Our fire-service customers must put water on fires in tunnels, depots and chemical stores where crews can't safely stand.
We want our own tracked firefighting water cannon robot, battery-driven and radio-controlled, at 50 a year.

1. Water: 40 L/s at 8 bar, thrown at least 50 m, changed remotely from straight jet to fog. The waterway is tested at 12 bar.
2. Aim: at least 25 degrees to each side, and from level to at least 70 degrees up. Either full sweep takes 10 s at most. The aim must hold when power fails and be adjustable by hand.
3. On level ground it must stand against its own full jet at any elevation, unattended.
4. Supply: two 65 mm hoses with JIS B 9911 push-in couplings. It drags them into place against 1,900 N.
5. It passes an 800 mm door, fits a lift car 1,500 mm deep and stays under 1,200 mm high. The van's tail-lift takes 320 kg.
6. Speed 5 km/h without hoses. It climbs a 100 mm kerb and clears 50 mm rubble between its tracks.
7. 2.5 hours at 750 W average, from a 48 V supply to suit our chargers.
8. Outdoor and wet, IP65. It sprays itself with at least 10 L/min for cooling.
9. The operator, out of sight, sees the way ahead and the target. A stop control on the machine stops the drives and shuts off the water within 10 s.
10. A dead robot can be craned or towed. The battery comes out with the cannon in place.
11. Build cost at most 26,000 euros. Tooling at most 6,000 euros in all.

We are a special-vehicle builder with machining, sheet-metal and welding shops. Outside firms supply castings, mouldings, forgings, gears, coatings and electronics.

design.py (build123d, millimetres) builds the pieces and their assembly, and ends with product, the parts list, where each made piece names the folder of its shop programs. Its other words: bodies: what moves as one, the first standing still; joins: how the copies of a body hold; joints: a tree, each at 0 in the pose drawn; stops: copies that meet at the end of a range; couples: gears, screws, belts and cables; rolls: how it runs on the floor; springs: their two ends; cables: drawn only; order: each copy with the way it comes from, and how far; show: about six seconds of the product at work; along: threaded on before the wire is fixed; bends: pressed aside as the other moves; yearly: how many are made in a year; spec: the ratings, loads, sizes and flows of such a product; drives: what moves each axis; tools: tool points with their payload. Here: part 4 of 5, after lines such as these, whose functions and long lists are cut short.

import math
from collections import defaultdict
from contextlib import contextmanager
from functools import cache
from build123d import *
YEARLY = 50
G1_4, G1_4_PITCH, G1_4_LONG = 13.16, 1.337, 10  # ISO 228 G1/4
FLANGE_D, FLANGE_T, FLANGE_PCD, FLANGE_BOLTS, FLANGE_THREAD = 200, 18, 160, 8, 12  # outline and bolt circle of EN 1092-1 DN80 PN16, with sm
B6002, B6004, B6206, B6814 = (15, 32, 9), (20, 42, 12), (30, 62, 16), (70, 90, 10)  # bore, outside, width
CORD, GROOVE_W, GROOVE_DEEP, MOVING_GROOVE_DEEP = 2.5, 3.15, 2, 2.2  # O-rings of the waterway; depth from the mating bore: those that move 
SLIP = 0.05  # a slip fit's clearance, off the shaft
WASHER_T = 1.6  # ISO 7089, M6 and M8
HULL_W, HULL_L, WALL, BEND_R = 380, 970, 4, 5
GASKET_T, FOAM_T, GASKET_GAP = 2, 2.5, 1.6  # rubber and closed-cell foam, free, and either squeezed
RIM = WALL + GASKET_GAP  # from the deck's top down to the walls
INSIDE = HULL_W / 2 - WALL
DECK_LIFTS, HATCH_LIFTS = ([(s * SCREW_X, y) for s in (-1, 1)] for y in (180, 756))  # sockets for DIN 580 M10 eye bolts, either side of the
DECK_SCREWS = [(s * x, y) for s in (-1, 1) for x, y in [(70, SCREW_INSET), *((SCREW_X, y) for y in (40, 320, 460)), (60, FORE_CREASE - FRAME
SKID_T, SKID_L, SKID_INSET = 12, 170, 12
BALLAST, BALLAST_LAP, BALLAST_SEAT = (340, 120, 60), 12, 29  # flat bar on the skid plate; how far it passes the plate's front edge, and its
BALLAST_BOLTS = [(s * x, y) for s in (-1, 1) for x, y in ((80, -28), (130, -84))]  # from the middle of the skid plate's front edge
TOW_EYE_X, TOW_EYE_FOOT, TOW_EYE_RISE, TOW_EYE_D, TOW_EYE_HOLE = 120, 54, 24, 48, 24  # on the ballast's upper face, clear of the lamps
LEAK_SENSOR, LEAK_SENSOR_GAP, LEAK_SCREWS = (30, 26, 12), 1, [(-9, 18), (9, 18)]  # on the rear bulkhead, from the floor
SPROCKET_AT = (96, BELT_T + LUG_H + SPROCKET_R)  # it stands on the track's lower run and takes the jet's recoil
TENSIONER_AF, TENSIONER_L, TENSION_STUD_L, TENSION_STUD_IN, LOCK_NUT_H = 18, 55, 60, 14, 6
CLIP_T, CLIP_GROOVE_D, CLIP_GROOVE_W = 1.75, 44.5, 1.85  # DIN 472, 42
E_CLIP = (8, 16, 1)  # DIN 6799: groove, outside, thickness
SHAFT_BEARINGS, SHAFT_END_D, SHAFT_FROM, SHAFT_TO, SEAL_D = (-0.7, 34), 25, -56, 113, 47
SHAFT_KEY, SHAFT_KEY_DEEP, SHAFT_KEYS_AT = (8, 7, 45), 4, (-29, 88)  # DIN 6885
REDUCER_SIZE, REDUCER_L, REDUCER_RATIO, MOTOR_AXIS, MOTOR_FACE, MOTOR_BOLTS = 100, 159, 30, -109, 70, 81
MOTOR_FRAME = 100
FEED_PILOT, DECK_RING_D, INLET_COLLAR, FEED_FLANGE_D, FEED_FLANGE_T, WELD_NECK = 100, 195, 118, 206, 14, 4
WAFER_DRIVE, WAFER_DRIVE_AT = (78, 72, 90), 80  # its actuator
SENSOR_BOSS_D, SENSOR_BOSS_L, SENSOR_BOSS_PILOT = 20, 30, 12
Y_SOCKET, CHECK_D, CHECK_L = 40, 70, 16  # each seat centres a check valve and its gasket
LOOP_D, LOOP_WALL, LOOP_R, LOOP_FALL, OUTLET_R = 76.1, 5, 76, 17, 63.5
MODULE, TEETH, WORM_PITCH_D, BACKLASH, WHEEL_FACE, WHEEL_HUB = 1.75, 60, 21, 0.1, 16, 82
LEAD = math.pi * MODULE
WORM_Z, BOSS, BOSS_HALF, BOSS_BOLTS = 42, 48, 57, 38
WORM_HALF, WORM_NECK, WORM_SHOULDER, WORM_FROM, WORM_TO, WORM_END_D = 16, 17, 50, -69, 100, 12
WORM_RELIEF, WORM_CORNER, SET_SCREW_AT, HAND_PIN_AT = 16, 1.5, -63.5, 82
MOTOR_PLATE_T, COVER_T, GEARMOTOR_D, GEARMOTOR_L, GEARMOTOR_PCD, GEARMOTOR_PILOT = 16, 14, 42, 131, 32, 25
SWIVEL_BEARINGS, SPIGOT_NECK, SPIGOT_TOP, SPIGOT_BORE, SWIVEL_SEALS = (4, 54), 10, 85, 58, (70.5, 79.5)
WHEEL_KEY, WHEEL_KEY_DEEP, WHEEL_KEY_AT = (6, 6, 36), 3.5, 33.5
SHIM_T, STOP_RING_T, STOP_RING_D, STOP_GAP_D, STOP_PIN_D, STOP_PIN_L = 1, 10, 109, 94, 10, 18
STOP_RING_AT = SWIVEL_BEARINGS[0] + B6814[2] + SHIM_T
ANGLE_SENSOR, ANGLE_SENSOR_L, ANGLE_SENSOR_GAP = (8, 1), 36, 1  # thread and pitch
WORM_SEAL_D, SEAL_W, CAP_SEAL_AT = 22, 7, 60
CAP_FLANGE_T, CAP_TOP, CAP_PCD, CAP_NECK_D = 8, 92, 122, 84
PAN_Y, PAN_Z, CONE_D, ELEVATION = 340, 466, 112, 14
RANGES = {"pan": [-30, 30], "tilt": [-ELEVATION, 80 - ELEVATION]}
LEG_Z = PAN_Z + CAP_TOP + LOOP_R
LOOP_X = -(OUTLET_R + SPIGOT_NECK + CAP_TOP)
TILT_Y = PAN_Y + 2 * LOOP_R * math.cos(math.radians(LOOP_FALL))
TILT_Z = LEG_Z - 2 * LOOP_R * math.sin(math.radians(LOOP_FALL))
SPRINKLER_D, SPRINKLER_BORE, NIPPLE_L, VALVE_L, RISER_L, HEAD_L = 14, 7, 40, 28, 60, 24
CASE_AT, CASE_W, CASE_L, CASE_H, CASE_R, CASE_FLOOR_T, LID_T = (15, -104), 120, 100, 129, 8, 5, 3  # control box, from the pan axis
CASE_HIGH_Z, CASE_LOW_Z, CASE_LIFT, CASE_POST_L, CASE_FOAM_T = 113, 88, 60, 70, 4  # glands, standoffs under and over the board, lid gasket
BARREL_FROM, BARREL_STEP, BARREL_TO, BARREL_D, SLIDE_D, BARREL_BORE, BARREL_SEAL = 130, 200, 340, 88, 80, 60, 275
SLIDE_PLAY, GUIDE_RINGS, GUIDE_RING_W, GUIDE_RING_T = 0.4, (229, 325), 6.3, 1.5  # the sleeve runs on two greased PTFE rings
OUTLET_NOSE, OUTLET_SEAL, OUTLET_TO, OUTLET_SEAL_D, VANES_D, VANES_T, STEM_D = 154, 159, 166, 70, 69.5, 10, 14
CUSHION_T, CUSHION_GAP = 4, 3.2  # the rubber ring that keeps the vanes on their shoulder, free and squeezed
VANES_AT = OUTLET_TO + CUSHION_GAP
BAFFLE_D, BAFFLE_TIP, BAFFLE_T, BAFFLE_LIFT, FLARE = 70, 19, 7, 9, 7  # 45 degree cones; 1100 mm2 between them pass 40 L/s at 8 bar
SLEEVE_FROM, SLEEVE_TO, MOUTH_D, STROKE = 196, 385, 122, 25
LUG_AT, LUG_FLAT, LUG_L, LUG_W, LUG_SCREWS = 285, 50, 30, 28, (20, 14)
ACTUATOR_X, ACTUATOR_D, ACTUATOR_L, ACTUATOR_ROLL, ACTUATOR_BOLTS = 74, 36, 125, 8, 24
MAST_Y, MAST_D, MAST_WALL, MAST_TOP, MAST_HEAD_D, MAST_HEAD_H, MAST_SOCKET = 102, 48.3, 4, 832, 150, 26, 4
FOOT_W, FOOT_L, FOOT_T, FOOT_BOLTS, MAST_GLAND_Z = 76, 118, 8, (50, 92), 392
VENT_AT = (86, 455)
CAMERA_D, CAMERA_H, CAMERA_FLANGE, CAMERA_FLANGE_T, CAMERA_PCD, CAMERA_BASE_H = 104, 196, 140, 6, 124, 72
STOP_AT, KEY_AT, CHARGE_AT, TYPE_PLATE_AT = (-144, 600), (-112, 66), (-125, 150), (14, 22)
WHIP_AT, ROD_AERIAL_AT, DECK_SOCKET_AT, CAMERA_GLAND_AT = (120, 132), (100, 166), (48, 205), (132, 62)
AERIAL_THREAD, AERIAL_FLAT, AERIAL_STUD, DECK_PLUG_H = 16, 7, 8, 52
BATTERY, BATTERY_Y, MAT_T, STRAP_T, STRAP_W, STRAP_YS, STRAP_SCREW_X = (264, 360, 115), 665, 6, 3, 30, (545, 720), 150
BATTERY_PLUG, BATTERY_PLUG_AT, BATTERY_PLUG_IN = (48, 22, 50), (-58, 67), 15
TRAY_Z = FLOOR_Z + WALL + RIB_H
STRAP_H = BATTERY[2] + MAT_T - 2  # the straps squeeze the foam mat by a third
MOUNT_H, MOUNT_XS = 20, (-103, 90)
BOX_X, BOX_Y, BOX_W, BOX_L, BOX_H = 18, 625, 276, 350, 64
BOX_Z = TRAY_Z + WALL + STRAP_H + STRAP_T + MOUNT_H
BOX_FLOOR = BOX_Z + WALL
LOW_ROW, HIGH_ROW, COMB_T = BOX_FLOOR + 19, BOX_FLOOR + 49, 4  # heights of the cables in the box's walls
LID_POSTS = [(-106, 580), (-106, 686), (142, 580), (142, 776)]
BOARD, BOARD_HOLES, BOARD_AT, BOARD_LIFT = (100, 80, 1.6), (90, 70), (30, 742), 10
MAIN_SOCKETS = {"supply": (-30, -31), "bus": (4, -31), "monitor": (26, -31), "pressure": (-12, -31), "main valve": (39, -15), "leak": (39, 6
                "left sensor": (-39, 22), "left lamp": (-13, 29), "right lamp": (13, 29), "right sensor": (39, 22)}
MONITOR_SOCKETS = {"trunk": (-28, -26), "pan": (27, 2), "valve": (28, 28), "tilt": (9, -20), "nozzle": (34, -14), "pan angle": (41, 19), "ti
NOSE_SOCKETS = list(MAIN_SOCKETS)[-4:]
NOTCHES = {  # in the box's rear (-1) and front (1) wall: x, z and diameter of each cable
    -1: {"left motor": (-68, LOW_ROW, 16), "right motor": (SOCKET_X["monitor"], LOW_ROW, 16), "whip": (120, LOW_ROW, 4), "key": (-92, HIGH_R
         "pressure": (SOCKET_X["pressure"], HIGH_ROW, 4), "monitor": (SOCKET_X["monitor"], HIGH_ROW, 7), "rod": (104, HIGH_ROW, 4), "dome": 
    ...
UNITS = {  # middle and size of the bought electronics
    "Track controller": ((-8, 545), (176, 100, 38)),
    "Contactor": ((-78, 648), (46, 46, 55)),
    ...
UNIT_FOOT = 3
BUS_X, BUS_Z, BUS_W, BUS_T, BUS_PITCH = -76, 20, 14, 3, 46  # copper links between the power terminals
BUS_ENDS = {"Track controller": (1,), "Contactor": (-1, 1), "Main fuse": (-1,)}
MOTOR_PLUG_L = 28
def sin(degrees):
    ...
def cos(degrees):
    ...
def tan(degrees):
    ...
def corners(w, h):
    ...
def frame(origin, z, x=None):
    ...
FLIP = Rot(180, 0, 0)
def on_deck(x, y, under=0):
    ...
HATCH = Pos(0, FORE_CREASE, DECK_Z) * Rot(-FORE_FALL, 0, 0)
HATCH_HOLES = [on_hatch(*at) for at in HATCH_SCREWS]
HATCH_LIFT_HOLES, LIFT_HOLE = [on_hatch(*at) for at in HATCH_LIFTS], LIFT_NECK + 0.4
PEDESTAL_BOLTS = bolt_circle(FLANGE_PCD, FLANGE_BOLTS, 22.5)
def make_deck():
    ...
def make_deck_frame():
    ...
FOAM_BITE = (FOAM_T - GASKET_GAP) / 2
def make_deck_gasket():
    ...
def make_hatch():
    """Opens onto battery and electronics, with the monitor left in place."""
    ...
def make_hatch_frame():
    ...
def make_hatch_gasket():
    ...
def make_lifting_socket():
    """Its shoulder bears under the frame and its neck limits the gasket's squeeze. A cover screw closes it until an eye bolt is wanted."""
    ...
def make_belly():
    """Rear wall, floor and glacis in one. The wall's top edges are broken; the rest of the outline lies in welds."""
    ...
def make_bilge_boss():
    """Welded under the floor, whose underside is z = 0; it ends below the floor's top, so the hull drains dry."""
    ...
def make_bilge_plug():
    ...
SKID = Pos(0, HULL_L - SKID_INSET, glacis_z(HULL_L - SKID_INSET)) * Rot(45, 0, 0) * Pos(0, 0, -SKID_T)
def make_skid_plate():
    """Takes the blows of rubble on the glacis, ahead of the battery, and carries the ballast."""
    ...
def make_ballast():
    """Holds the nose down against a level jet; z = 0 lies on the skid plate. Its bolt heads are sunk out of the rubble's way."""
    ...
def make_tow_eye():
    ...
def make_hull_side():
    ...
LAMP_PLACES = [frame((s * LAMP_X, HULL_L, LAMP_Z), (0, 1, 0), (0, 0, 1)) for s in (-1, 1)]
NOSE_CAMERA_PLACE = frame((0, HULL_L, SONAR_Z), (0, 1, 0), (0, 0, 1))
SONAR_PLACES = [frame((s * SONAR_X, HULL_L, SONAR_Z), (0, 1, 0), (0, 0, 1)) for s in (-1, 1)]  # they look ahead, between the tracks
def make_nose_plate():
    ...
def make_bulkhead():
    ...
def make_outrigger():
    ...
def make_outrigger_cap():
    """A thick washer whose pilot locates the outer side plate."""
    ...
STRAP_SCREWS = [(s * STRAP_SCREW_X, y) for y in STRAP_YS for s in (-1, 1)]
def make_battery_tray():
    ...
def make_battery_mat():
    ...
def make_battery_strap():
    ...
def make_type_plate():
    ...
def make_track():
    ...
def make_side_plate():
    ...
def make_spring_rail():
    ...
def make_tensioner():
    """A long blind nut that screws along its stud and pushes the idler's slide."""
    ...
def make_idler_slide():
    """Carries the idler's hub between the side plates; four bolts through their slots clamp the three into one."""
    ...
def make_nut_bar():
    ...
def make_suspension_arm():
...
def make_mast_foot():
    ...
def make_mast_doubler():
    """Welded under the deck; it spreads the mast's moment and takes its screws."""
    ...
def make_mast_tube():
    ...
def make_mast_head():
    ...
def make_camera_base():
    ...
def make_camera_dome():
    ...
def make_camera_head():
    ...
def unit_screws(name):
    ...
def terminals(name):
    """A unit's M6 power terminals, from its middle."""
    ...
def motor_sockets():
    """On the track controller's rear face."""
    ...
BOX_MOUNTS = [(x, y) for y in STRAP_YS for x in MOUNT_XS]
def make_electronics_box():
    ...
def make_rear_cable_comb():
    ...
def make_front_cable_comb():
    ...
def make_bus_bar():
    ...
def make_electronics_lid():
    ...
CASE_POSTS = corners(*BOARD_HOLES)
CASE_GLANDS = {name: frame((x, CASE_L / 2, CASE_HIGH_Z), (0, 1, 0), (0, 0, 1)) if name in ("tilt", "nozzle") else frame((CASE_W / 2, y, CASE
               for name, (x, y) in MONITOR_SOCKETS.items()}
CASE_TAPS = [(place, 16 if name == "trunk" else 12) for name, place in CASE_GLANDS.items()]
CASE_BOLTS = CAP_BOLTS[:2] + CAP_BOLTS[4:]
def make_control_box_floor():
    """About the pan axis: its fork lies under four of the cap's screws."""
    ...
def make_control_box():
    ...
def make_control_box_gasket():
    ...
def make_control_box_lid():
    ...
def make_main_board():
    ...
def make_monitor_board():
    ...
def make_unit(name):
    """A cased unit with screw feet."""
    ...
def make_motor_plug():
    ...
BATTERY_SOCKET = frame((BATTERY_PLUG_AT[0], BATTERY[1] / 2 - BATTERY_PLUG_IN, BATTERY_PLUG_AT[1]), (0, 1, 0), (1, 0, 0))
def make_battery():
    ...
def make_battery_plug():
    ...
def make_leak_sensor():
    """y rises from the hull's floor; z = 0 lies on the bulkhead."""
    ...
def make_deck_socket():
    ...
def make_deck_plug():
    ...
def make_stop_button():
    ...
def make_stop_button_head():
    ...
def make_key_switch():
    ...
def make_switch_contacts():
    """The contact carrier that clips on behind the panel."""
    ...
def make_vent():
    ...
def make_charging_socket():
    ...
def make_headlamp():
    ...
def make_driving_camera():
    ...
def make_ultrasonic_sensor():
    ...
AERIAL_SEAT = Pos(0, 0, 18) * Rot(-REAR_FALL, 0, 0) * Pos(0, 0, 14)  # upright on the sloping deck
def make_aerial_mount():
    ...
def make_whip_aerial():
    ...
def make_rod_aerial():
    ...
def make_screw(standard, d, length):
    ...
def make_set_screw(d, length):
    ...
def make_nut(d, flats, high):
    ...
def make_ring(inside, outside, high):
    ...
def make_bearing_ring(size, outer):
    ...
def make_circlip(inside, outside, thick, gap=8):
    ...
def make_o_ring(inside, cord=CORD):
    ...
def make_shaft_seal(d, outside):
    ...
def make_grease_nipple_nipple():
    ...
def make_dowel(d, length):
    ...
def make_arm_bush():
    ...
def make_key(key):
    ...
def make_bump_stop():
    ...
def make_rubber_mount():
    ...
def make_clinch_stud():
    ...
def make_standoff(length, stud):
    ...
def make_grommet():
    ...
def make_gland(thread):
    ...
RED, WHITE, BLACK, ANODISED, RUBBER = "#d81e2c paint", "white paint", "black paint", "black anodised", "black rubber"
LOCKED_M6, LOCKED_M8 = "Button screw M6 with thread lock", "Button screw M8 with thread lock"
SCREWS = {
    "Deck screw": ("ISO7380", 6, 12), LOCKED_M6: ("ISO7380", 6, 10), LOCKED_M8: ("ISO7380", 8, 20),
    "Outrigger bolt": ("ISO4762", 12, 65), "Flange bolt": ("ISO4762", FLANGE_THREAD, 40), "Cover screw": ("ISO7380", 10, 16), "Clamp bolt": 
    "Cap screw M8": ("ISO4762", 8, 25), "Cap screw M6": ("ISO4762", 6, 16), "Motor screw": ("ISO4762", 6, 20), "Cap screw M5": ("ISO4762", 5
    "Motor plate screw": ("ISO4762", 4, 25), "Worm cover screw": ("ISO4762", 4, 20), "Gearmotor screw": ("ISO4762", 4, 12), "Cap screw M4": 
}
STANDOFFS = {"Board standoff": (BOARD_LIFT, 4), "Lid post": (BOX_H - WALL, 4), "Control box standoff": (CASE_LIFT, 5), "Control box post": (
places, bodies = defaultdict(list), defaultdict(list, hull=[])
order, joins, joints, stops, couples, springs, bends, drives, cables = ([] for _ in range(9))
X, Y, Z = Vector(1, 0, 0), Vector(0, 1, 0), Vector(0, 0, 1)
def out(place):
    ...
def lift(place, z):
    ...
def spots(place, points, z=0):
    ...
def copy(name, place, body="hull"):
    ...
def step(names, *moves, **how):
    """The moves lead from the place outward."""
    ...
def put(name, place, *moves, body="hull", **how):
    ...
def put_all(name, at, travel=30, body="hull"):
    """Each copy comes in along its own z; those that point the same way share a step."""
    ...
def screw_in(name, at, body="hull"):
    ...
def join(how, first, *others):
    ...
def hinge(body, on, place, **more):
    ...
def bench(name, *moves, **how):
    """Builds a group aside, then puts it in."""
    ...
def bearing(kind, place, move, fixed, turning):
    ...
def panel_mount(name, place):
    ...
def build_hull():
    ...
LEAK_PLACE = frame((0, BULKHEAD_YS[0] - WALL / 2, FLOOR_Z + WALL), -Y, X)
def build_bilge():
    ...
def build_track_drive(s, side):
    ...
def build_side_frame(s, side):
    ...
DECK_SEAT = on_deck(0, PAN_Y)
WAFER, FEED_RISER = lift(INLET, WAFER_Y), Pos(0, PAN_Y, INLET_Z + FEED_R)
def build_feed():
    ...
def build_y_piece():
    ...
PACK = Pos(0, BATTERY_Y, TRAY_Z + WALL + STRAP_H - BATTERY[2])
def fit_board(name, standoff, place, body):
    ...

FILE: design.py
def build_electrics():
    for name, at in (("Headlamp", LAMP_PLACES), ("Driving camera", [NOSE_CAMERA_PLACE]), ("Ultrasonic sensor", SONAR_PLACES)):
        for place in at:
            panel_mount(name, place)
    tray, floor = Pos(0, 0, TRAY_Z + WALL), Pos(0, 0, BOX_FLOOR)
    way_out = (Z * 34, Y * 50, Z * 270)  # through the hatch
    join("glue", put("Battery mat", tray * Pos(0, BATTERY_Y), *way_out), "Battery tray-1")
    battery = put("Battery", PACK, *way_out)
    for y in STRAP_YS:
        with bench(f"strap at {y}", Z * 300):
            strap = put("Battery strap", tray * Pos(0, y))
            join("press", strap, *step([copy("Clinch stud", tray * Pos(x, y, STRAP_H)) for x in MOUNT_XS], Z * -20))
    screw_in("Deck screw", spots(tray, STRAP_SCREWS, STRAP_T))
    put_all("Rubber mount", spots(tray, BOX_MOUNTS, STRAP_H + STRAP_T))
    tipped = {"at": (0, BOX_Y - BOX_L / 2, BOX_Z), "axis": X, "angle": 15}
    with bench("electronics", Y.rotate(Axis.X, 15) * 130, Z * 150, turn=tipped):
        box = put("Electronics box", Pos(0, 0, BOX_Z))
        for name, side in (("Rear cable comb", -1), ("Front cable comb", 1)):
            join("glue", put(name, frame((0, BOX_Y + side * (BOX_L + COMB_T) / 2 + COMB_T / 2, BOX_Z), -Y, X), Y * side * 20), box)
        step([copy(name, floor * Pos(*at)) for name, (at, _) in UNITS.items()], Z * 80)
        screw_in("Cap screw M3", [place for name, (at, _) in UNITS.items() for place in spots(floor * Pos(*at), unit_screws(name), UNIT_FOOT)] + fit_board("Main board", "Board standoff", floor * Pos(*BOARD_AT), "hull"))
        studs = [place for name in BUS_ENDS for place in spots(floor * Pos(*UNITS[name][0]), terminals(name), BUS_Z)]
        put_all("Bus bar", [stud * Pos(0, BUS_PITCH / 2) * Rot(0, 0, 90) for stud in studs[::2]], 60)
        screw_in(LOCKED_M6, [lift(stud, BUS_T) for stud in studs])
        for socket in motor_sockets():
            join("press", put("Motor plug", floor * Pos(*UNITS["Track controller"][0]) * socket, Y * -12.5, Z * 80), "Track controller-1")  # the plug's own latch
    join("press", put("Battery plug", PACK * BATTERY_SOCKET, Y * 30, Z * 200), battery)  # its sprung contacts
    put_all("Washer M6", spots(floor, BOX_MOUNTS), 60)
    screw_in(LOCKED_M6, spots(floor, BOX_MOUNTS, WASHER_T))
    put_all("Lid post", spots(floor, LID_POSTS))
    put("Electronics lid", Pos(0, 0, BOX_Z + BOX_H), Z * 6, Y * 80, Z * 100)
    screw_in("Cap screw M3", spots(Pos(0, 0, BOX_Z + BOX_H), LID_POSTS, LID_T))


MAST_GLAND = frame((MAST_D / 2, MAST_BASE.Y, MAST_GLAND_Z), X, Z)
CAMERA_SEAT = Pos(0, MAST_BASE.Y, MAST_TOP)


def build_deck():
    seat = on_deck(0, MAST_Y)
    join("glue", put("Deck gasket", Location(), Z * 100), "Deck frame-1")
    put_all("Washer M6", [lift(on_deck(*at), -RIM) for at in DECK_SCREWS])
    with bench("deck", Z * 150):
        deck = put("Deck", Location())
        join("weld", deck, put("Mast doubler", lift(seat, -WALL - FOOT_T), out(seat) * -30))  # MIG, all round
        join("glue", deck, put("Type plate", on_deck(*TYPE_PLATE_AT), Z * 20))
        join("press", panel_mount("Key switch", on_deck(*KEY_AT)), put("Key switch contacts", on_deck(*KEY_AT), out(seat) * -40))  # the carrier's own latch
        panel_mount("Charging socket", on_deck(*CHARGE_AT))
        put_all("Small gland", [on_deck(*CAMERA_GLAND_AT)])
        put_all("Deck socket", [on_deck(*DECK_SOCKET_AT)])
        mounts = [on_deck(*at) for at in (ROD_AERIAL_AT, WHIP_AT)]
        put_all("Aerial mount", mounts)  # their coaxial leads go on here, before the deck is lowered
        put_all("Aerial nut", [lift(mount, -WALL) * FLIP for mount in mounts])
        put_all("Vent", [on_deck(*VENT_AT)])
    screw_in("Deck screw", [on_deck(*at) for at in DECK_SCREWS])
    screw_in("Cover screw", [on_deck(*at) for at in DECK_LIFTS])
    with bench("mast", Z * 50):
        foot = put("Mast foot", seat)
        tube = put("Mast tube", Pos(MAST_BASE), Z * 30)
        join("weld", tube, foot, put("Mast head", lift(CAMERA_SEAT, -MAST_HEAD_H), Z * 30))  # MIG
    for place in spots(seat, corners(*FOOT_BOLTS), FOOT_T):
        put(LOCKED_M8, place, out(seat) * 22, X * math.copysign(60, place.position.X))
    put_all("Small gland", [MAST_GLAND])


def build_aerials():
    for name, at in (("Rod aerial", ROD_AERIAL_AT), ("Whip aerial", WHIP_AT)):
        put_all(name, [on_deck(*at) * AERIAL_SEAT])


def build_hatch():
    button = on_deck(*STOP_AT)
    join("glue", put("Hatch gasket", lift(HATCH, FOAM_BITE - WALL), Z * 20, Y * 100), "Hatch frame-1")
    put_all("Washer M6", spots(HATCH, HATCH_HOLES, -RIM))
    with bench("hatch", Z * 60, Y * 400):
        put("Hatch", HATCH)
        stop = step([copy("Emergency stop button", button), copy("Emergency stop button head", button, "stop button")], out(button) * 60)
        put("Panel nut", lift(button, -WALL) * FLIP, out(button) * -50)
        join("press", stop[0], put("Emergency stop button contacts", button, out(button) * -40))  # the carrier's own latch
    joints.append({"name": "stop button", "type": "slide", "on": "hull", "moves": "stop button", "at": button.position, "axis": -out(button), "range": [0, 5]})
    stops.append({"joint": "stop button", "at": 5, "between": stop})
    screw_in("Deck screw", spots(HATCH, HATCH_HOLES))
    screw_in("Cover screw", spots(HATCH, HATCH_LIFT_HOLES))


def build_ballast():
    with bench("ballast", out(SKID) * -80):
        bar = put("Ballast", SKID)
        eyes = [SKID * frame((s * TOW_EYE_X - SKID_T / 2, BALLAST_LAP, -BALLAST[2] / 2), X, -Z) for s in (-1, 1)]
        join("weld", bar, *step([copy("Tow eye", at) for at in eyes], Y.rotate(Axis.X, 45) * 30))
    put_all("Flange bolt", [at * FLIP for at in spots(SKID, BALLAST_BOLTS, -BALLAST_SEAT)], 75)


def build_camera():
    eye = lift(CAMERA_SEAT, CAMERA_TILT_Z)
    pan = hinge("camera pan", "hull", CAMERA_SEAT, range=[-180, 180])
    tilt = hinge("camera tilt", pan, frame(eye.position, X), range=[-15, 75])
    base, dome, head = step([copy("Camera base", CAMERA_SEAT), copy("Camera dome", CAMERA_SEAT, pan), copy("Camera head", eye, tilt)], Z * 40)
    seats = spots(CAMERA_SEAT, CAMERA_SCREWS, CAMERA_FLANGE_T)
    put_all("Washer M6", seats)
    screw_in("Cap screw M6", [lift(seat, WASHER_T) for seat in seats])
    drives.extend([{"joint": pan, "by": [base, dome], "rated": 1, "peak": 2, "speed": 30}, {"joint": tilt, "by": [dome, head], "rated": 0.5, "peak": 1, "speed": 30}])


def build_worm_gear(axis, at, spigot, inside, outside, speed):
    """Housing, bearings, wheel, worm and gearmotor round a spigot; inside and outside name the two links.

    It is packed with waterproof gear grease; worm cover, motor plate and gearmotor are bedded on anaerobic flange sealant.
    """
    up, shaft = out(at), at * WORM_PLACE
    along, body = out(shaft), hinge(f"{axis} worm", outside, shaft)
    join("press", spigot, put("V-ring", at, up * 100, body=inside))
    housing = put("Gear housing", at, up * 100, body=outside)
    lower = bearing("Swivel", lift(at, SWIVEL_BEARINGS[0]), up * 100, outside, inside)
    put("Shim ring", lift(at, STOP_RING_AT - SHIM_T), up * 90, body=inside)
    key = put("Wheel key", at * Pos(B6814[0] / 2 - WHEEL_KEY_DEEP, 0, WHEEL_KEY_AT), at.x_axis.direction * 6, up * 80, body=inside)
    ring = put(f"{axis.title()} stop ring", lift(at, STOP_RING_AT), up * 90, body=inside)
    pin, = put_all("Stop pin", [lift(at * STOP_PIN_PLACE, -STOP_PIN_L)], body=outside)
    put_all("Angle sensor", [lift(at * SENSOR_PLACE, -SENSOR_IN)], body=outside)
    put_all("Sensor nut", [at * SENSOR_PLACE], body=outside)
    put_all("Grease nipple", [at * GREASE_PLACE], body=outside)
    wheel = put("Worm wheel", lift(at, WORM_Z), up * 90, body=inside)
    upper = bearing("Swivel", lift(at, SWIVEL_BEARINGS[1]), up * 50, outside, inside)
    join("snap", put("Swivel circlip", lift(at, SWIVEL_CLIP_AT), up * 30, body=inside), spigot)
    for z in SWIVEL_SEALS:
        put("Swivel O-ring", lift(at, z + GROOVE_W / 2), up * 30, body=inside)
    worm = put("Worm", shaft, along * 140, body=body, lead=LEAD, at=shaft.position)
    motor_end = shaft * FLIP
    ends = [bearing("Worm", lift(end, WORM_SHOULDER), out(end) * 60, outside, body) for end in (shaft, motor_end)]
    cover = put("Worm cover", lift(shaft, BOSS_HALF), along * 60, body=outside)
    join("press", cover, put("Worm seal", lift(shaft, BOSS_HALF + COVER_T - SEAL_W), along * 60, body=outside))
    screw_in("Worm cover screw", spots(shaft, BOSS_SCREWS, BOSS_HALF + COVER_T), outside)
    face = lift(shaft, -BOSS_HALF - MOTOR_PLATE_T)
    with bench(f"{axis} motor", along * -30):
        motor = step([copy("Gearmotor", face, outside), copy("Gearmotor shaft", face, body)])
        put("Motor plate", lift(motor_end, BOSS_HALF), along * 40, body=outside)
        screw_in("Gearmotor screw", spots(face, GEARMOTOR_SCREWS, 6), outside)
    screw_in("Motor plate screw", spots(motor_end, BOSS_SCREWS, BOSS_HALF + MOTOR_PLATE_T), outside)
    put_all("Set screw", [shaft * frame((-7, 0, SET_SCREW_AT), -X)], 24, body)
    put_all("Key hole plug", [lift(motor_end, BOSS_HALF) * KEY_HOLE], body=outside)
    handwheel = put("Handwheel", shaft, along * 40, body=body)
    join("press", put_all("Handwheel pin", [shaft * frame((11, 0, HAND_PIN_AT), -X)], body=body)[0], worm, handwheel)
    join("press", spigot, lower[1], upper[1], key)
    join("press", housing, pin)
    join("press", worm, *(rings[1] for rings in ends))
    couples.append({"follows": body, "drive": axis, "ratio": TEETH, "between": [worm, wheel]})
    drives.append({"joint": axis, "by": motor, "rated": 65, "peak": 80, "speed": speed})  # the worm, 40% efficient, locks itself; the bridge's limit sets the peak
    stops.extend({"joint": axis, "at": end, "between": [ring, pin]} for end in RANGES[axis])


PAN = Pos(0, PAN_Y, PAN_Z)
TILT = frame((-OUTLET_R - SPIGOT_NECK, TILT_Y, TILT_Z), -X, Z)
JET = Pos(0, TILT_Y, TILT_Z) * Rot(ELEVATION - 90, 0, 0)
NOZZLE = JET * Rot(0, 0, -ACTUATOR_ROLL)
CASE = PAN * Pos(*CASE_AT, CAP_FACE + CASE_FLOOR_T)
NIPPLE = Pos((lift(PAN, CAP_TOP) * SPRINKLER_TAP).position)
VALVE = lift(NIPPLE, NIPPLE_L - G1_4_LONG)


def build_monitor():
    hinge("pan", "hull", PAN, range=RANGES["pan"])
    hinge("tilt", "pan", frame(TILT.position, X), range=RANGES["tilt"])
    put("Flange O-ring", lift(DECK_SEAT, FEED_SEAL_AT + GROOVE_W / 2), Z * 20)
    with bench("pedestal", Z * 30):
        flange = put("Pedestal flange", DECK_SEAT)
        cone = put("Pedestal cone", lift(DECK_SEAT, FLANGE_T), Z * 30)
        spigot = put("Swivel spigot", PAN, Z * 30)
        join("weld", cone, flange, spigot)  # TIG; each spigot's journal is ground afterwards
    screw_in("Flange bolt", spots(DECK_SEAT, PEDESTAL_BOLTS, FLANGE_T))
    build_worm_gear("pan", PAN, spigot, "hull", "pan", 11)
    with bench("loop", Z * 60):
        cap = put("Swivel cap", PAN, body="pan")
        riser = put("Riser bend", lift(PAN, CAP_TOP), Z * 30, body="pan")
        leg = put("Loop pipe", frame((0, PAN_Y, LEG_Z), -X), X * -30, body="pan")
        bend = put("Return bend", frame((LOOP_X, PAN_Y, LEG_Z), -X, (0, -cos(LOOP_FALL), sin(LOOP_FALL))), X * -30, body="pan")
        tilt_cap = put("Swivel cap", TILT, X * 30, body="pan")
        join("weld", bend, leg, tilt_cap)  # TIG, in a jig that holds both caps by their pilots; they are bored afterwards
        join("weld", riser, cap, leg, put("Sprinkler nipple", NIPPLE, Z * 50, body="pan"))
        put_all("Cap O-ring", [lift(at, CAP_SEAL_AT + GROOVE_W / 2) * FLIP for at in (PAN, TILT)], body="pan")
        with bench("tilt gear", X * 50):
            spigot = put("Swivel spigot", TILT, body="tilt")
            elbow = put("Outlet elbow", frame((-OUTLET_R, TILT_Y, TILT_Z), X, -out(JET)), X * 30, body="tilt")
            join("weld", elbow, spigot, put("Outlet nipple", NOZZLE, out(JET) * 30, body="tilt"))  # TIG
            build_worm_gear("tilt", TILT, spigot, "tilt", "pan", 10)
        for place in spots(TILT, CAP_BOLTS, CAP_FACE):
            above = place.position.Z - TILT_Z
            put("Cap screw M5", place, X * -17, Z * math.copysign(30, above) if abs(above) > 35 else Y * 30, X * -150, body="pan")
    screw_in("Cap screw M5", spots(PAN, CAP_BOLTS[2:4], CAP_FACE), "pan")
    with bench("control box", Z * 16, Y * -58, X * -200):
        floor = put("Control box floor", lift(PAN, CAP_FACE), body="pan")
        join("weld", floor, put("Control box", CASE, Z * 30, body="pan"))  # TIG
        for name, size in (("Large gland", 16), ("Small gland", 12)):
            put_all(name, [CASE * place for place, d in CASE_TAPS if d == size], body="pan")
    for place in spots(PAN, CASE_BOLTS, CAP_FACE + CASE_FLOOR_T):
        put("Long cap screw M5", place, Z * 32, X * math.copysign(250, place.position.X), body="pan")
    put_all("Control box post", fit_board("Monitor board", "Control box standoff", CASE, "pan"), 100, "pan")
    lid = lift(CASE, CASE_LIFT + BOARD[2] + CASE_POST_L)
    with bench("control box lid", Z * 30):
        join("glue", put("Control box lid", lid, body="pan"), put("Control box gasket", lift(lid, -CASE_FOAM_T), Z * -20, body="pan"))
    put_all("Sealing washer", spots(lid, CASE_POSTS, LID_T), body="pan")
    screw_in("Cap screw M3", spots(lid, CASE_POSTS, LID_T + 0.5), "pan")
    riser = lift(VALVE, VALVE_L - G1_4_LONG)
    for name, place in (("Sprinkler valve", VALVE), ("Sprinkler riser", riser), ("Sprinkler head", lift(riser, RISER_L - G1_4_LONG - 2))):
        put(name, place, Z * 20, body="pan")
    socket = on_deck(*DECK_SOCKET_AT)
    put("Deck plug", socket, out(socket) * 12, X * 200)


def build_nozzle():
    way, beside = out(NOZZLE), NOZZLE * Pos(ACTUATOR_X, 0)
    joints.append({"name": "pattern", "type": "slide", "on": "tilt", "moves": "pattern", "at": lift(NOZZLE, BARREL_SEAL).position, "axis": way, "range": [-STROKE, 0]})
    bracket = put("Actuator bracket", lift(NOZZLE, BRACKET_AT), way * 50, body="tilt")
    join("press", put("Grommet", lift(beside, BRACKET_AT) * FLIP, way * -10, body="tilt"), bracket)
    put("Outlet O-ring", lift(NOZZLE, OUTLET_SEAL + GROOVE_W / 2), way * 20, body="tilt")
    with bench("barrel", way * 50):
        barrel = put("Nozzle barrel", NOZZLE, body="tilt")
        put("Nozzle vanes", lift(NOZZLE, VANES_AT), way * -60, body="tilt")
        put("Baffle stem", NOZZLE, way * 200, body="tilt")
        screw_in(LOCKED_M8, [lift(NOZZLE, VANES_AT) * FLIP], "tilt")
        put("Baffle", NOZZLE, way * 30, body="tilt")
        screw_in("Cap screw M8", [lift(NOZZLE, BAFFLE_AT + BAFFLE_T)], "tilt")
        put("Vane cushion", lift(NOZZLE, OUTLET_TO - (CUSHION_T - CUSHION_GAP) / 2), way * -50, body="tilt")
        for at in GUIDE_RINGS:
            join("snap", put("Guide ring", lift(NOZZLE, at + 0.1), way * 120, body="tilt"), barrel)
        put("Sleeve O-ring", lift(NOZZLE, BARREL_SEAL + GROOVE_W / 2), way * 100, body="tilt")
    put("Pattern sleeve", NOZZLE, way * 150, body="pattern")
    actuator = step([copy("Nozzle actuator", lift(beside, BARREL_FROM), "tilt"), copy("Actuator rod", lift(beside, BARREL_FROM), "pattern")], NOZZLE.x_axis.direction * 50)
    screw_in("Cap screw M4", spots(lift(beside, BRACKET_AT) * FLIP, ACTUATOR_SCREWS), "tilt")
    put("Sleeve lug", NOZZLE, NOZZLE.x_axis.direction * 60, body="pattern")
    screw_in("Cap screw M4", [lift(NOZZLE * hole, WALL) for hole in LUG_HOLES], "pattern")
    screw_in(LOCKED_M6, [lift(beside, LUG_AT + WALL)], "pattern")
    drives.append({"joint": "pattern", "by": actuator, "rated": 400, "peak": 500, "speed": 6})


build_hull()
build_bilge()
for build in (build_track_drive, build_side_frame):
    build(-1, "left")
    build(1, "right")
for build in (build_feed, build_electrics, build_deck, build_monitor, build_nozzle, build_camera, build_aerials, build_y_piece, build_hatch, build_ballast):
    build()


# ================================================================ cables

def run(d, *way, bend=None):
    """A cable through corner points, which are rounded; a body's name holds for the points after it."""
    body, points = "hull", []
    for item in way:
        if isinstance(item, str):
            body = item
        else:
            points.append((body, item.position if isinstance(item, Location) else Vector(item)))
    legs = [(b - a).normalized() for (_, a), (_, b) in zip(points, points[1:])]
    through = [[*points[0], legs[0]]]
    for (body, corner), into, onward in zip(points[1:], legs, legs[1:]):
        back = (bend or 3.6 * d) * tan(into.get_angle(onward) / 2)
        through += [[body, corner - into * back, into], [body, corner + onward * back, onward]] if back > 0.5 else [[body, corner, into]]
    cables.append({"d": d, "finish": RUBBER, "through": through + [[*points[-1], legs[-1]]]})

def from_main_board(socket):
    x, y, _ = Vector(BOARD_AT) + Vector(MAIN_SOCKETS[socket])
    return (x, y, BOX_FLOOR + BOARD_LIFT + BOARD[2]), (x, y, HIGH_ROW)


def from_monitor_board(socket):
    x, y = MONITOR_SOCKETS[socket]
    return "pan", CASE * Pos(x, y, CASE_LIFT + BOARD[2]), CASE * Pos(x, y, CASE_GLANDS[socket].position.Z)


def past_gland(socket, reach):
    return lift(CASE * CASE_GLANDS[socket], reach).position


def into_back(place, deep, lead=30):
    return lift(place, -deep - lead), lift(place, -deep)


def face_of(unit, side):
    """The y of a unit's front (1) or rear (-1) face."""
    (_, y), (_, length, _) = UNITS[unit]
    return y + side * length / 2


def wire_hull():
    rear, front = NOTCHES[-1], NOTCHES[1]
    ahead, low = BOX_Y + BOX_L / 2 + 48, BOX_FLOOR + 7
    plug = lift(PACK * BATTERY_SOCKET, BATTERY_PLUG[2]).position
    for (x, z, d), unit in ((front["plus"], "Main fuse"), (front["minus"], "Minus bar")):
        run(d, (x, plug.Y, plug.Z), (x, plug.Y + 40, plug.Z), (x, plug.Y + 40, z), (x, face_of(unit, 1), z))
    x, z, d = front["minus"]
    run(d, (x, face_of("Minus bar", -1), z), (x, face_of("Track controller", 1), z))
    (bar_x, bar_y), (bar_w, _, bar_h) = UNITS["Minus bar"]
    for unit, x, y in (("Converter 24 V", 10, bar_y - 16), ("Converter 12 V", 54, bar_y - 8)):
        run(3, (bar_x + bar_w / 2, y, low - 4), (x, y, low - 4), (x, face_of(unit, 1), low - 4))
    run(3, (bar_x - 8, bar_y - 8, BOX_FLOOR + bar_h), (bar_x - 8, bar_y - 8, HIGH_ROW - 8), (bar_x - 8, 650, HIGH_ROW - 8), (-55, 650, HIGH_ROW - 8), bend=10)  # the contactor coil's return
    (x, z, d), socket = rear["charge minus"], on_deck(*CHARGE_AT)
    run(d, (x, bar_y, BOX_FLOOR + bar_h), (x, bar_y, z), (x, 420, z), (-120, 380, 300), (-120, 320, 272), *into_back(socket * Pos(5, 2), 30, 43))
    x, z, d = rear["brake release"]
    run(d, (x, face_of("Track controller", -1), z), (x, 425, z), (-60, 400, 258), (-125, 340, 258), *into_back(socket * Pos(0, -6), 30, 56))
    for x, z, d in (rear["left motor"], rear["right motor"]):
        over = math.copysign(INSIDE + MOTOR_AXIS, x)
        run(d, (x, face_of("Track controller", -1) - MOTOR_PLUG_L, z), (x, 425, z), (over, 370, z), (over, 290, z), (over, 290, SPROCKET_AT[1] + MOTOR_FRAME / 2))
    run(3, (-52, 714, low), (-10, 714, low), (-10, face_of("Converter 24 V", 1), low))
    run(3, (-52, 724, low), (62, 724, low), (62, face_of("Converter 12 V", 1), low))
    run(3, (-60, face_of("Main fuse", -1), LOW_ROW), (-60, face_of("Contactor", 1) - 10, LOW_ROW))
    for x0, x1, y in ((-55, -36, 645), (86, 99, 648), (80, 99, 520)):
        run(3, (x0, y, low), (x1, y, low))
    run(3, (-55, 640, HIGH_ROW - 8), (62, 640, HIGH_ROW - 8), (62, 640, BOX_FLOOR + UNITS["Converter 12 V"][1][2]))
    run(3, (122, face_of("Video transmitter", -1), low), (122, face_of("Control radio", 1), low))
    run(4, *from_main_board("supply"), (0, 660, HIGH_ROW), (0, 660, BOX_FLOOR + UNITS["Converter 24 V"][1][2]))
    run(3, *from_main_board("bus"), (34, 570, HIGH_ROW), (34, 570, BOX_FLOOR + UNITS["Track controller"][1][2]), bend=10)
    x, z, d = rear["key"]
    run(d, (x, face_of("Contactor", -1), z), (x, 380, z), (KEY_AT[0], 300, 264), *into_back(on_deck(*KEY_AT), 45))
    x, z, d = front["stop"]
    run(d, (x, face_of("Contactor", 1), z), (x, ahead, z), (STOP_AT[0], ahead, 293), *into_back(on_deck(*STOP_AT), 47))
    x, z, d = front["charge"]
    run(d, (x, face_of("Main fuse", 1), z), (x, ahead - 15, z), (-135, ahead - 15, 265), (-135, 320, 265), *into_back(socket * Pos(-5, 2), 30, 50))
    for socket, (place, deep) in zip(NOSE_SOCKETS, ((SONAR_PLACES[0], 24), (LAMP_PLACES[0], 20), (LAMP_PLACES[1], 20), (SONAR_PLACES[1], 24))):
        x, z, d = front[socket]
        run(d, *from_main_board(socket), (x, ahead, z), *into_back(place, deep, 25))
    x, z, d = front["camera"]
    run(d, (x, face_of("Video transmitter", 1), z), (x, ahead, z), (90, ahead + 20, 280), *into_back(NOSE_CAMERA_PLACE, 30))
    x, z, d = rear["pressure"]
    run(d, *from_main_board("pressure"), (x, 410, z), (-40, 398, 335), (-145, 398, 335), *into_back(FEED_RISER * SENSOR_BOSS * FLIP, SENSOR_BOSS_L + 45, 25))
    x, z, d = rear["main valve"]
    actuator = WAFER * Pos(WAFER_DRIVE_AT + WAFER_DRIVE[0] / 2, 0) * FLIP
    run(d, *from_main_board("main valve"), (x, 680, z), (x, 420, z), (x + 10, 380, 305), *into_back(actuator, WAFER_DRIVE[2] / 2, 60))
    x, z, d = rear["leak"]
    probe = (LEAK_PLACE * Pos(0, LEAK_SENSOR_GAP + LEAK_SENSOR[1], LEAK_SENSOR[2] / 2)).position
    run(d, *from_main_board("leak"), (x, 720, z), (x, 420, z), (x, 420, 230), probe + Z * 40, probe)
    x, z, d = rear["monitor"]
    run(d, *from_main_board("monitor"), (x, 300, z), *into_back(on_deck(*DECK_SOCKET_AT), 10, 41))
    x, z, d = rear["whip"]
    run(d, (x, face_of("Control radio", -1), z), (x, 380, z), *into_back(on_deck(*WHIP_AT), 12, 46))
    x, z, d = rear["rod"]
    run(d, (x, face_of("Video transmitter", -1), z), (x, 380, z), *into_back(on_deck(*ROD_AERIAL_AT), 12))
    (x, z, d), gland = rear["dome"], on_deck(*CAMERA_GLAND_AT)
    run(d, (x, face_of("Video transmitter", -1), z), (x, 380, z), lift(gland, -50), lift(gland, 75), lift(MAST_GLAND, 50), (-5, MAST_BASE.Y, MAST_GLAND_Z), (-5, MAST_BASE.Y, MAST_TOP))


def wire_monitor():
    socket, motor_end = on_deck(*DECK_SOCKET_AT), -BOSS_HALF - MOTOR_PLATE_T - GEARMOTOR_L
    drop = past_gland("trunk", 56)
    run(7, *from_monitor_board("trunk"), drop, drop - Z * 40, "hull", (drop.X, drop.Y + 30, 440), lift(socket, 82) * Pos(50, 0), lift(socket, 82), lift(socket, DECK_PLUG_H))
    pan_sensor, tilt_sensor = (into_back(at * SENSOR_PLACE * FLIP, ANGLE_SENSOR_L - SENSOR_IN, lead) for at, lead in ((PAN, 30), (TILT, 55)))
    drop = past_gland("pan angle", 76)
    run(4, *from_monitor_board("pan angle"), drop, (drop.X, drop.Y, 432), (-60, 262, 432), (pan_sensor[0].position.X, 320, 425), *pan_sensor)
    drop = past_gland("tilt angle", 82)
    run(4, *from_monitor_board("tilt angle"), drop, (drop.X, 330, 445), (60, 440, 440), *tilt_sensor)
    drop, slack = past_gland("pan", 70), [(-165, 256, 440), (-165, 259, 398), (-123, 262, 398), (-123, 265, 440)]  # one turn of spare cable
    run(5, *from_monitor_board("pan"), drop, (drop.X, drop.Y + 20, 425), (-60, 250, 440), *slack, (-226, 277, 440), *into_back(PAN * WORM_PLACE, -motor_end, 22), bend=20)
    drop, lead = past_gland("tilt", 138), (TILT * WORM_PLACE * Pos(0, -GEARMOTOR_D / 2, motor_end + 22)).position
    above = lead + Z * 16  # it swings over the flange bolts
    run(5, *from_monitor_board("tilt"), drop, (drop.X, above.Y, above.Z), above + X * 50, lead + X * 15, lead, bend=20)
    rear, over = NOZZLE * Pos(ACTUATOR_X, 0, BARREL_FROM), past_gland("nozzle", 80)
    run(5, *from_monitor_board("nozzle"), over)
    cables[-1]["through"] += [["pan", (ACTUATOR_X, TILT_Y - 30, TILT_Z - 10), Y], *(["tilt", lift(rear, z).position, out(rear)] for z in (-10, 0))]  # its bight hangs at the tilt axis
    turn, coil = past_gland("valve", 42), (VALVE * Pos(42, 0, VALVE_L / 2)).position
    run(4, *from_monitor_board("valve"), turn, (turn.X, coil.Y, coil.Z), coil, bend=16)


wire_hull()
wire_monitor()


def copies(name, shape):
    return [place * shape for place in places[name]]


if __name__ == "__main__":
    assembly = Compound(children=[
        *copies("Belly", make_belly()),  # Belly
        *copies("Bulkhead", make_bulkhead()),  # Bulkhead
        *copies("Battery tray", make_battery_tray()),  # Battery tray
        *copies("Weld nut", make_nut(6, 10, 5)),  # Weld nut
        *copies("Hull side", make_hull_side()),  # Hull side
        *copies("Nose plate", make_nose_plate()),  # Nose plate
        *copies("Hatch frame", make_hatch_frame()),  # Hatch frame
        *copies("Deck frame", make_deck_frame()),  # Deck frame
        *copies("Outrigger", make_outrigger()),  # Outrigger
        *copies("Skid plate", make_skid_plate()),  # Skid plate
        *copies("Ballast", make_ballast()),  # Ballast
        *copies("Tow eye", make_tow_eye()),  # Tow eye
        *copies("Lifting socket", make_lifting_socket()),  # Lifting socket
        *copies("Bilge boss", make_bilge_boss()),  # Bilge boss
        *copies("Bilge plug", make_bilge_plug()),  # Bilge plug
        *copies("Leak sensor", make_leak_sensor()),  # Leak sensor
        *copies("Cover screw", make_screw(*SCREWS["Cover screw"])),  # Cover screw
        *copies("Reducer", make_reducer()),  # Reducer
        *copies("Reducer output", make_reducer_output()),  # Reducer output
        *copies("Reducer input", make_reducer_input()),  # Reducer input
        *copies("Track motor", make_track_motor()),  # Track motor
        *copies("Track motor rotor", make_track_motor_rotor()),  # Track motor rotor
        *copies("Motor screw", make_screw(*SCREWS["Motor screw"])),  # Motor screw
        *copies("Bearing housing", make_bearing_housing()),  # Bearing housing
        *copies("Shaft bearing outer ring", make_bearing_ring(B6206, outer=True)),  # Shaft bearing outer ring
        *copies("Shaft bearing inner ring", make_bearing_ring(B6206, outer=False)),  # Shaft bearing inner ring
        *copies("Sprocket shaft", make_sprocket_shaft()),  # Sprocket shaft
        *copies("Shaft seal", make_shaft_seal(B6206[0], SEAL_D)),  # Shaft seal
        *copies("Housing O-ring", make_o_ring(105, 1.8)),  # Housing O-ring
        *copies("Shaft key", make_key(SHAFT_KEY)),  # Shaft key
        *copies("Bonded seal", make_ring(8.7, 14, 1)),  # Bonded seal
        *copies("Cap screw M8", make_screw(*SCREWS["Cap screw M8"])),  # Cap screw M8
        *copies("Sprocket hub", make_sprocket_hub()),  # Sprocket hub
        *copies("Sprocket", make_sprocket()),  # Sprocket
        *copies("Hub cap", make_hub_cap()),  # Hub cap
        *copies("Button screw M8 with thread lock", make_screw(*SCREWS["Button screw M8 with thread lock"])),  # Button screw M8 with thread lock
        *copies("Side plate", make_side_plate()),  # Side plate
        *copies("Pivot pin", make_pivot_pin()),  # Pivot pin
        *copies("Rebound pin", make_rebound_pin()),  # Rebound pin
        *copies("Rebound pin clip", make_circlip(*E_CLIP, gap=6.5)),  # Rebound pin clip
        *copies("Suspension arm", make_suspension_arm()),  # Suspension arm
        *copies("Spring guide", make_spring_guide()),  # Spring guide
        *copies("Arm bush", make_arm_bush()),  # Arm bush
        *copies("Wheel circlip", make_circlip(36.5, CLIP_GROOVE_D, CLIP_T)),  # Wheel circlip
        *copies("Wheel bearing outer ring", make_bearing_ring(B6004, outer=True)),  # Wheel bearing outer ring
        *copies("Wheel bearing inner ring", make_bearing_ring(B6004, outer=False)),  # Wheel bearing inner ring
        *copies("Wheel axle", make_wheel_axle()),  # Wheel axle
        *copies("Suspension spring", make_suspension_spring()),  # Suspension spring
        *copies("Spring rail", make_spring_rail()),  # Spring rail
        *copies("Bump stop", make_bump_stop()),  # Bump stop
        *copies("Tension stud", make_set_screw(12, TENSION_STUD_L)),  # Tension stud
        *copies("Lock nut", make_nut(12, 18, LOCK_NUT_H)),  # Lock nut
        *copies("Tensioner", make_tensioner()),  # Tensioner
        *copies("Roller housing", make_roller_housing()),  # Roller housing
        *copies("Wheel hub", make_wheel_hub()),  # Wheel hub
        *copies("Idler slide", make_idler_slide()),  # Idler slide
        *copies("Nut bar", make_nut_bar()),  # Nut bar
        *copies("Clamp bolt", make_screw(*SCREWS["Clamp bolt"])),  # Clamp bolt
        *copies("Washer M8", make_ring(8.4, 16, WASHER_T)),  # Washer M8
        *copies("Wheel seal", make_shaft_seal(B6004[0] - SLIP, B6004[1])),  # Wheel seal
        *copies("Road wheel", make_road_wheel()),  # Road wheel
        *copies("Idler", make_idler()),  # Idler
        *copies("Roller", make_roller()),  # Roller
        *copies("Tyre", make_tyre()),  # Tyre
        *copies("Outrigger cap", make_outrigger_cap()),  # Outrigger cap
        *copies("Outrigger bolt", make_screw(*SCREWS["Outrigger bolt"])),  # Outrigger bolt
        *copies("Rubber track", make_track()),  # Rubber track
        *copies("Feed pipe", make_feed_pipe()),  # Feed pipe
        *copies("Inlet nipple", make_inlet_nipple()),  # Inlet nipple
        *copies("Feed elbow", make_feed_elbow()),  # Feed elbow
        *copies("Feed flange", make_feed_flange()),  # Feed flange
        *copies("Feed riser", make_feed_riser()),  # Feed riser
        *copies("Valve flange", make_valve_flange()),  # Valve flange
        *copies("Main valve", make_main_valve()),  # Main valve
        *copies("Main valve disc", make_main_valve_disc()),  # Main valve disc
        *copies("Valve bolt", make_screw(*SCREWS["Valve bolt"])),  # Valve bolt
        *copies("Valve nut", make_nut(8, 13, 6.8)),  # Valve nut
        *copies("Sensor boss", make_sensor_boss()),  # Sensor boss
        *copies("Pressure transmitter", make_pressure_transmitter()),  # Pressure transmitter
        *copies("Wall gasket", make_ring(88, INLET_COLLAR, GASKET_T)),  # Wall gasket
        *copies("Deck O-ring", make_o_ring(DECK_RING_D, 1.8)),  # Deck O-ring
        *copies("Inlet coupling", make_inlet_coupling()),  # Inlet coupling
        *copies("Headlamp", make_headlamp()),  # Headlamp
        *copies("Panel nut", make_nut(22, 26, 5)),  # Panel nut
        *copies("Driving camera", make_driving_camera()),  # Driving camera
        *copies("Ultrasonic sensor", make_ultrasonic_sensor()),  # Ultrasonic sensor
        *copies("Battery mat", make_battery_mat()),  # Battery mat
        *copies("Battery", make_battery()),  # Battery
        *copies("Battery strap", make_battery_strap()),  # Battery strap
        *copies("Clinch stud", make_clinch_stud()),  # Clinch stud
        *copies("Deck screw", make_screw(*SCREWS["Deck screw"])),  # Deck screw
        *copies("Rubber mount", make_rubber_mount()),  # Rubber mount
        *copies("Electronics box", make_electronics_box()),  # Electronics box
        *copies("Rear cable comb", make_rear_cable_comb()),  # Rear cable comb
        *copies("Front cable comb", make_front_cable_comb()),  # Front cable comb
        *copies("Bus bar", make_bus_bar()),  # Bus bar
        *copies("Motor plug", make_motor_plug()),  # Motor plug
        *copies("Battery plug", make_battery_plug()),  # Battery plug
        *copies("Small gland", make_gland(12)),  # Small gland
        *copies("Large gland", make_gland(16)),  # Large gland
        *copies("Track controller", make_unit("Track controller")),  # Track controller
        *copies("Contactor", make_unit("Contactor")),  # Contactor
        *copies("Main fuse", make_unit("Main fuse")),  # Main fuse
        *copies("Minus bar", make_unit("Minus bar")),  # Minus bar
        *copies("Converter 24 V", make_unit("Converter 24 V")),  # Converter 24 V
        *copies("Converter 12 V", make_unit("Converter 12 V")),  # Converter 12 V
        *copies("Control radio", make_unit("Control radio")),  # Control radio
        *copies("Video transmitter", make_unit("Video transmitter")),  # Video transmitter
        *copies("Board standoff", make_standoff(*STANDOFFS["Board standoff"])),  # Board standoff
        *copies("Main board", make_main_board()),  # Main board
        *copies("Cap screw M3", make_screw(*SCREWS["Cap screw M3"])),  # Cap screw M3
        *copies("Washer M6", make_ring(6.4, 12, WASHER_T)),  # Washer M6
        *copies("Button screw M6 with thread lock", make_screw(*SCREWS["Button screw M6 with thread lock"])),  # Button screw M6 with thread lock
        *copies("Lid post", make_standoff(*STANDOFFS["Lid post"])),  # Lid post
        *copies("Electronics lid", make_electronics_lid()),  # Electronics lid
        *copies("Deck gasket", make_deck_gasket()),  # Deck gasket
        *copies("Deck", make_deck()),  # Deck
        *copies("Mast doubler", make_mast_doubler()),  # Mast doubler
        *copies("Type plate", make_type_plate()),  # Type plate
        *copies("Key switch", make_key_switch()),  # Key switch
        *copies("Key switch contacts", make_switch_contacts()),  # Key switch contacts
        *copies("Charging socket", make_charging_socket()),  # Charging socket
        *copies("Vent", make_vent()),  # Vent
        *copies("Deck socket", make_deck_socket()),  # Deck socket
        *copies("Deck plug", make_deck_plug()),  # Deck plug
        *copies("Aerial mount", make_aerial_mount()),  # Aerial mount
        *copies("Aerial nut", make_nut(AERIAL_THREAD, 20, 5)),  # Aerial nut
        *copies("Mast foot", make_mast_foot()),  # Mast foot
        *copies("Mast tube", make_mast_tube()),  # Mast tube
        *copies("Mast head", make_mast_head()),  # Mast head
        *copies("Flange O-ring", make_o_ring(96)),  # Flange O-ring
        *copies("Pedestal flange", make_pedestal_flange()),  # Pedestal flange
        *copies("Pedestal cone", make_pedestal_cone()),  # Pedestal cone
        *copies("Swivel spigot", make_swivel_spigot()),  # Swivel spigot
        *copies("Flange bolt", make_screw(*SCREWS["Flange bolt"])),  # Flange bolt
        *copies("Gear housing", make_gear_housing()),  # Gear housing
        *copies("Swivel bearing outer ring", make_bearing_ring(B6814, outer=True)),  # Swivel bearing outer ring
        *copies("Swivel bearing inner ring", make_bearing_ring(B6814, outer=False)),  # Swivel bearing inner ring
        *copies("Wheel key", make_key(WHEEL_KEY)),  # Wheel key
        *copies("V-ring", make_v_ring()),  # V-ring
        *copies("Shim ring", make_ring(70.1, 80, SHIM_T)),  # Shim ring
        *copies("Pan stop ring", make_pan_stop_ring()),  # Pan stop ring
        *copies("Tilt stop ring", make_tilt_stop_ring()),  # Tilt stop ring
        *copies("Stop pin", make_dowel(STOP_PIN_D, STOP_PIN_L)),  # Stop pin
        *copies("Angle sensor", make_angle_sensor()),  # Angle sensor
        *copies("Sensor nut", make_nut(8, 13, 4)),  # Sensor nut
        *copies("Grease nipple", make_grease_nipple_nipple()),  # Grease nipple
        *copies("Worm wheel", make_worm_wheel()),  # Worm wheel
        *copies("Swivel circlip", make_circlip(67, 79, 2.5)),  # Swivel circlip
        *copies("Swivel O-ring", make_o_ring(65.5)),  # Swivel O-ring
        *copies("Worm", make_worm()),  # Worm
        *copies("Worm bearing outer ring", make_bearing_ring(B6002, outer=True)),  # Worm bearing outer ring
        *copies("Worm bearing inner ring", make_bearing_ring(B6002, outer=False)),  # Worm bearing inner ring
        *copies("Worm cover", make_worm_cover()),  # Worm cover
        *copies("Worm seal", make_shaft_seal(WORM_END_D - SLIP, WORM_SEAL_D)),  # Worm seal
        *copies("Worm cover screw", make_screw(*SCREWS["Worm cover screw"])),  # Worm cover screw
        *copies("Gearmotor", make_gearmotor()),  # Gearmotor
        *copies("Gearmotor shaft", make_gearmotor_shaft()),  # Gearmotor shaft
        *copies("Motor plate", make_motor_plate()),  # Motor plate
        *copies("Gearmotor screw", make_screw(*SCREWS["Gearmotor screw"])),  # Gearmotor screw
        *copies("Motor plate screw", make_screw(*SCREWS["Motor plate screw"])),  # Motor plate screw
        *copies("Set screw", make_set_screw(4, 4)),  # Set screw
        *copies("Key hole plug", make_set_screw(6, 6)),  # Key hole plug
        *copies("Handwheel", make_handwheel()),  # Handwheel
        *copies("Handwheel pin", make_ring(2.4, 4, 22)),  # Handwheel pin
        *copies("Swivel cap", make_swivel_cap()),  # Swivel cap
        *copies("Riser bend", make_riser_bend()),  # Riser bend
        *copies("Loop pipe", make_loop_pipe()),  # Loop pipe
        *copies("Cap O-ring", make_o_ring(108)),  # Cap O-ring
        *copies("Return bend", make_return_bend()),  # Return bend
        *copies("Sprinkler nipple", make_sprinkler_nipple()),  # Sprinkler nipple
        *copies("Outlet elbow", make_outlet_elbow()),  # Outlet elbow
        *copies("Outlet nipple", make_outlet_nipple()),  # Outlet nipple
        *copies("Cap screw M5", make_screw(*SCREWS["Cap screw M5"])),  # Cap screw M5
        *copies("Control box floor", make_control_box_floor()),  # Control box floor
        *copies("Control box", make_control_box()),  # Control box
        *copies("Long cap screw M5", make_screw(*SCREWS["Long cap screw M5"])),  # Long cap screw M5
        *copies("Control box standoff", make_standoff(*STANDOFFS["Control box standoff"])),  # Control box standoff
        *copies("Monitor board", make_monitor_board()),  # Monitor board
        *copies("Control box post", make_standoff(*STANDOFFS["Control box post"])),  # Control box post
        *copies("Control box lid", make_control_box_lid()),  # Control box lid
        *copies("Control box gasket", make_control_box_gasket()),  # Control box gasket
        *copies("Sealing washer", make_ring(3.2, 7, 0.5)),  # Sealing washer
        *copies("Sprinkler valve", make_sprinkler_valve()),  # Sprinkler valve
        *copies("Sprinkler riser", make_sprinkler_riser()),  # Sprinkler riser
        *copies("Sprinkler head", make_sprinkler_head()),  # Sprinkler head
        *copies("Actuator bracket", make_actuator_bracket()),  # Actuator bracket
        *copies("Grommet", make_grommet()),  # Grommet
        *copies("Nozzle barrel", make_nozzle_barrel()),  # Nozzle barrel
        *copies("Nozzle vanes", make_nozzle_vanes()),  # Nozzle vanes
        *copies("Baffle stem", make_baffle_stem()),  # Baffle stem
        *copies("Baffle", make_baffle()),  # Baffle
        *copies("Port gasket", make_ring(60, CHECK_D, GASKET_T)),  # Port gasket
        *copies("Sleeve O-ring", make_o_ring(75.5)),  # Sleeve O-ring
        *copies("Outlet O-ring", make_o_ring(66)),  # Outlet O-ring
        *copies("Vane cushion", make_ring(BARREL_BORE, 69, CUSHION_T)),  # Vane cushion
        *copies("Guide ring", make_circlip(SLIDE_D - 2 * GUIDE_RING_T, SLIDE_D - SLIP, GUIDE_RING_W - 0.2, gap=3)),  # Guide ring
        *copies("Pattern sleeve", make_pattern_sleeve()),  # Pattern sleeve
        *copies("Nozzle actuator", make_nozzle_actuator()),  # Nozzle actuator
        *copies("Actuator rod", make_actuator_rod()),  # Actuator rod
        *copies("Cap screw M4", make_screw(*SCREWS["Cap screw M4"])),  # Cap screw M4
        *copies("Sleeve lug", make_sleeve_lug()),  # Sleeve lug
        *copies("Camera base", make_camera_base()),  # Camera base
        *copies("Camera dome", make_camera_dome()),  # Camera dome
        *copies("Camera head", make_camera_head()),  # Camera head
        *copies("Cap screw M6", make_screw(*SCREWS["Cap screw M6"])),  # Cap screw M6
        *copies("Rod aerial", make_rod_aerial()),  # Rod aerial
        *copies("Whip aerial", make_whip_aerial()),  # Whip aerial
        *copies("Inlet O-ring", make_o_ring(75)),  # Inlet O-ring
        *copies("Lock ring", make_lock_ring()),  # Lock ring
        *copies("Y piece", make_y_piece()),  # Y piece
        *copies("Drain plug", make_drain_plug()),  # Drain plug
        *copies("Check valve", make_check_valve()),  # Check valve
        *copies("Check flap", make_check_flap()),  # Check flap
        *copies("Hose adapter", make_hose_adapter()),  # Hose adapter
        *copies("Release ring", make_release_ring()),  # Release ring
        *copies("Coupling claws", make_coupling_claws()),  # Coupling claws
        *copies("Hose coupling", make_hose_coupling()),  # Hose coupling
        *copies("Coupling band", make_coupling_band()),  # Coupling band
        *copies("Fire hose", make_fire_hose()),  # Fire hose
        *copies("Hose sleeve", make_hose_sleeve()),  # Hose sleeve
        *copies("Hatch gasket", make_hatch_gasket()),  # Hatch gasket
        *copies("Hatch", make_hatch()),  # Hatch
        *copies("Emergency stop button", make_stop_button()),  # Emergency stop button
        *copies("Emergency stop button head", make_stop_button_head()),  # Emergency stop button head
        *copies("Emergency stop button contacts", make_switch_contacts()),  # Emergency stop button contacts
    ])

product = {
    "name": "Tracked firefighting water cannon robot",
    "yearly": YEARLY,
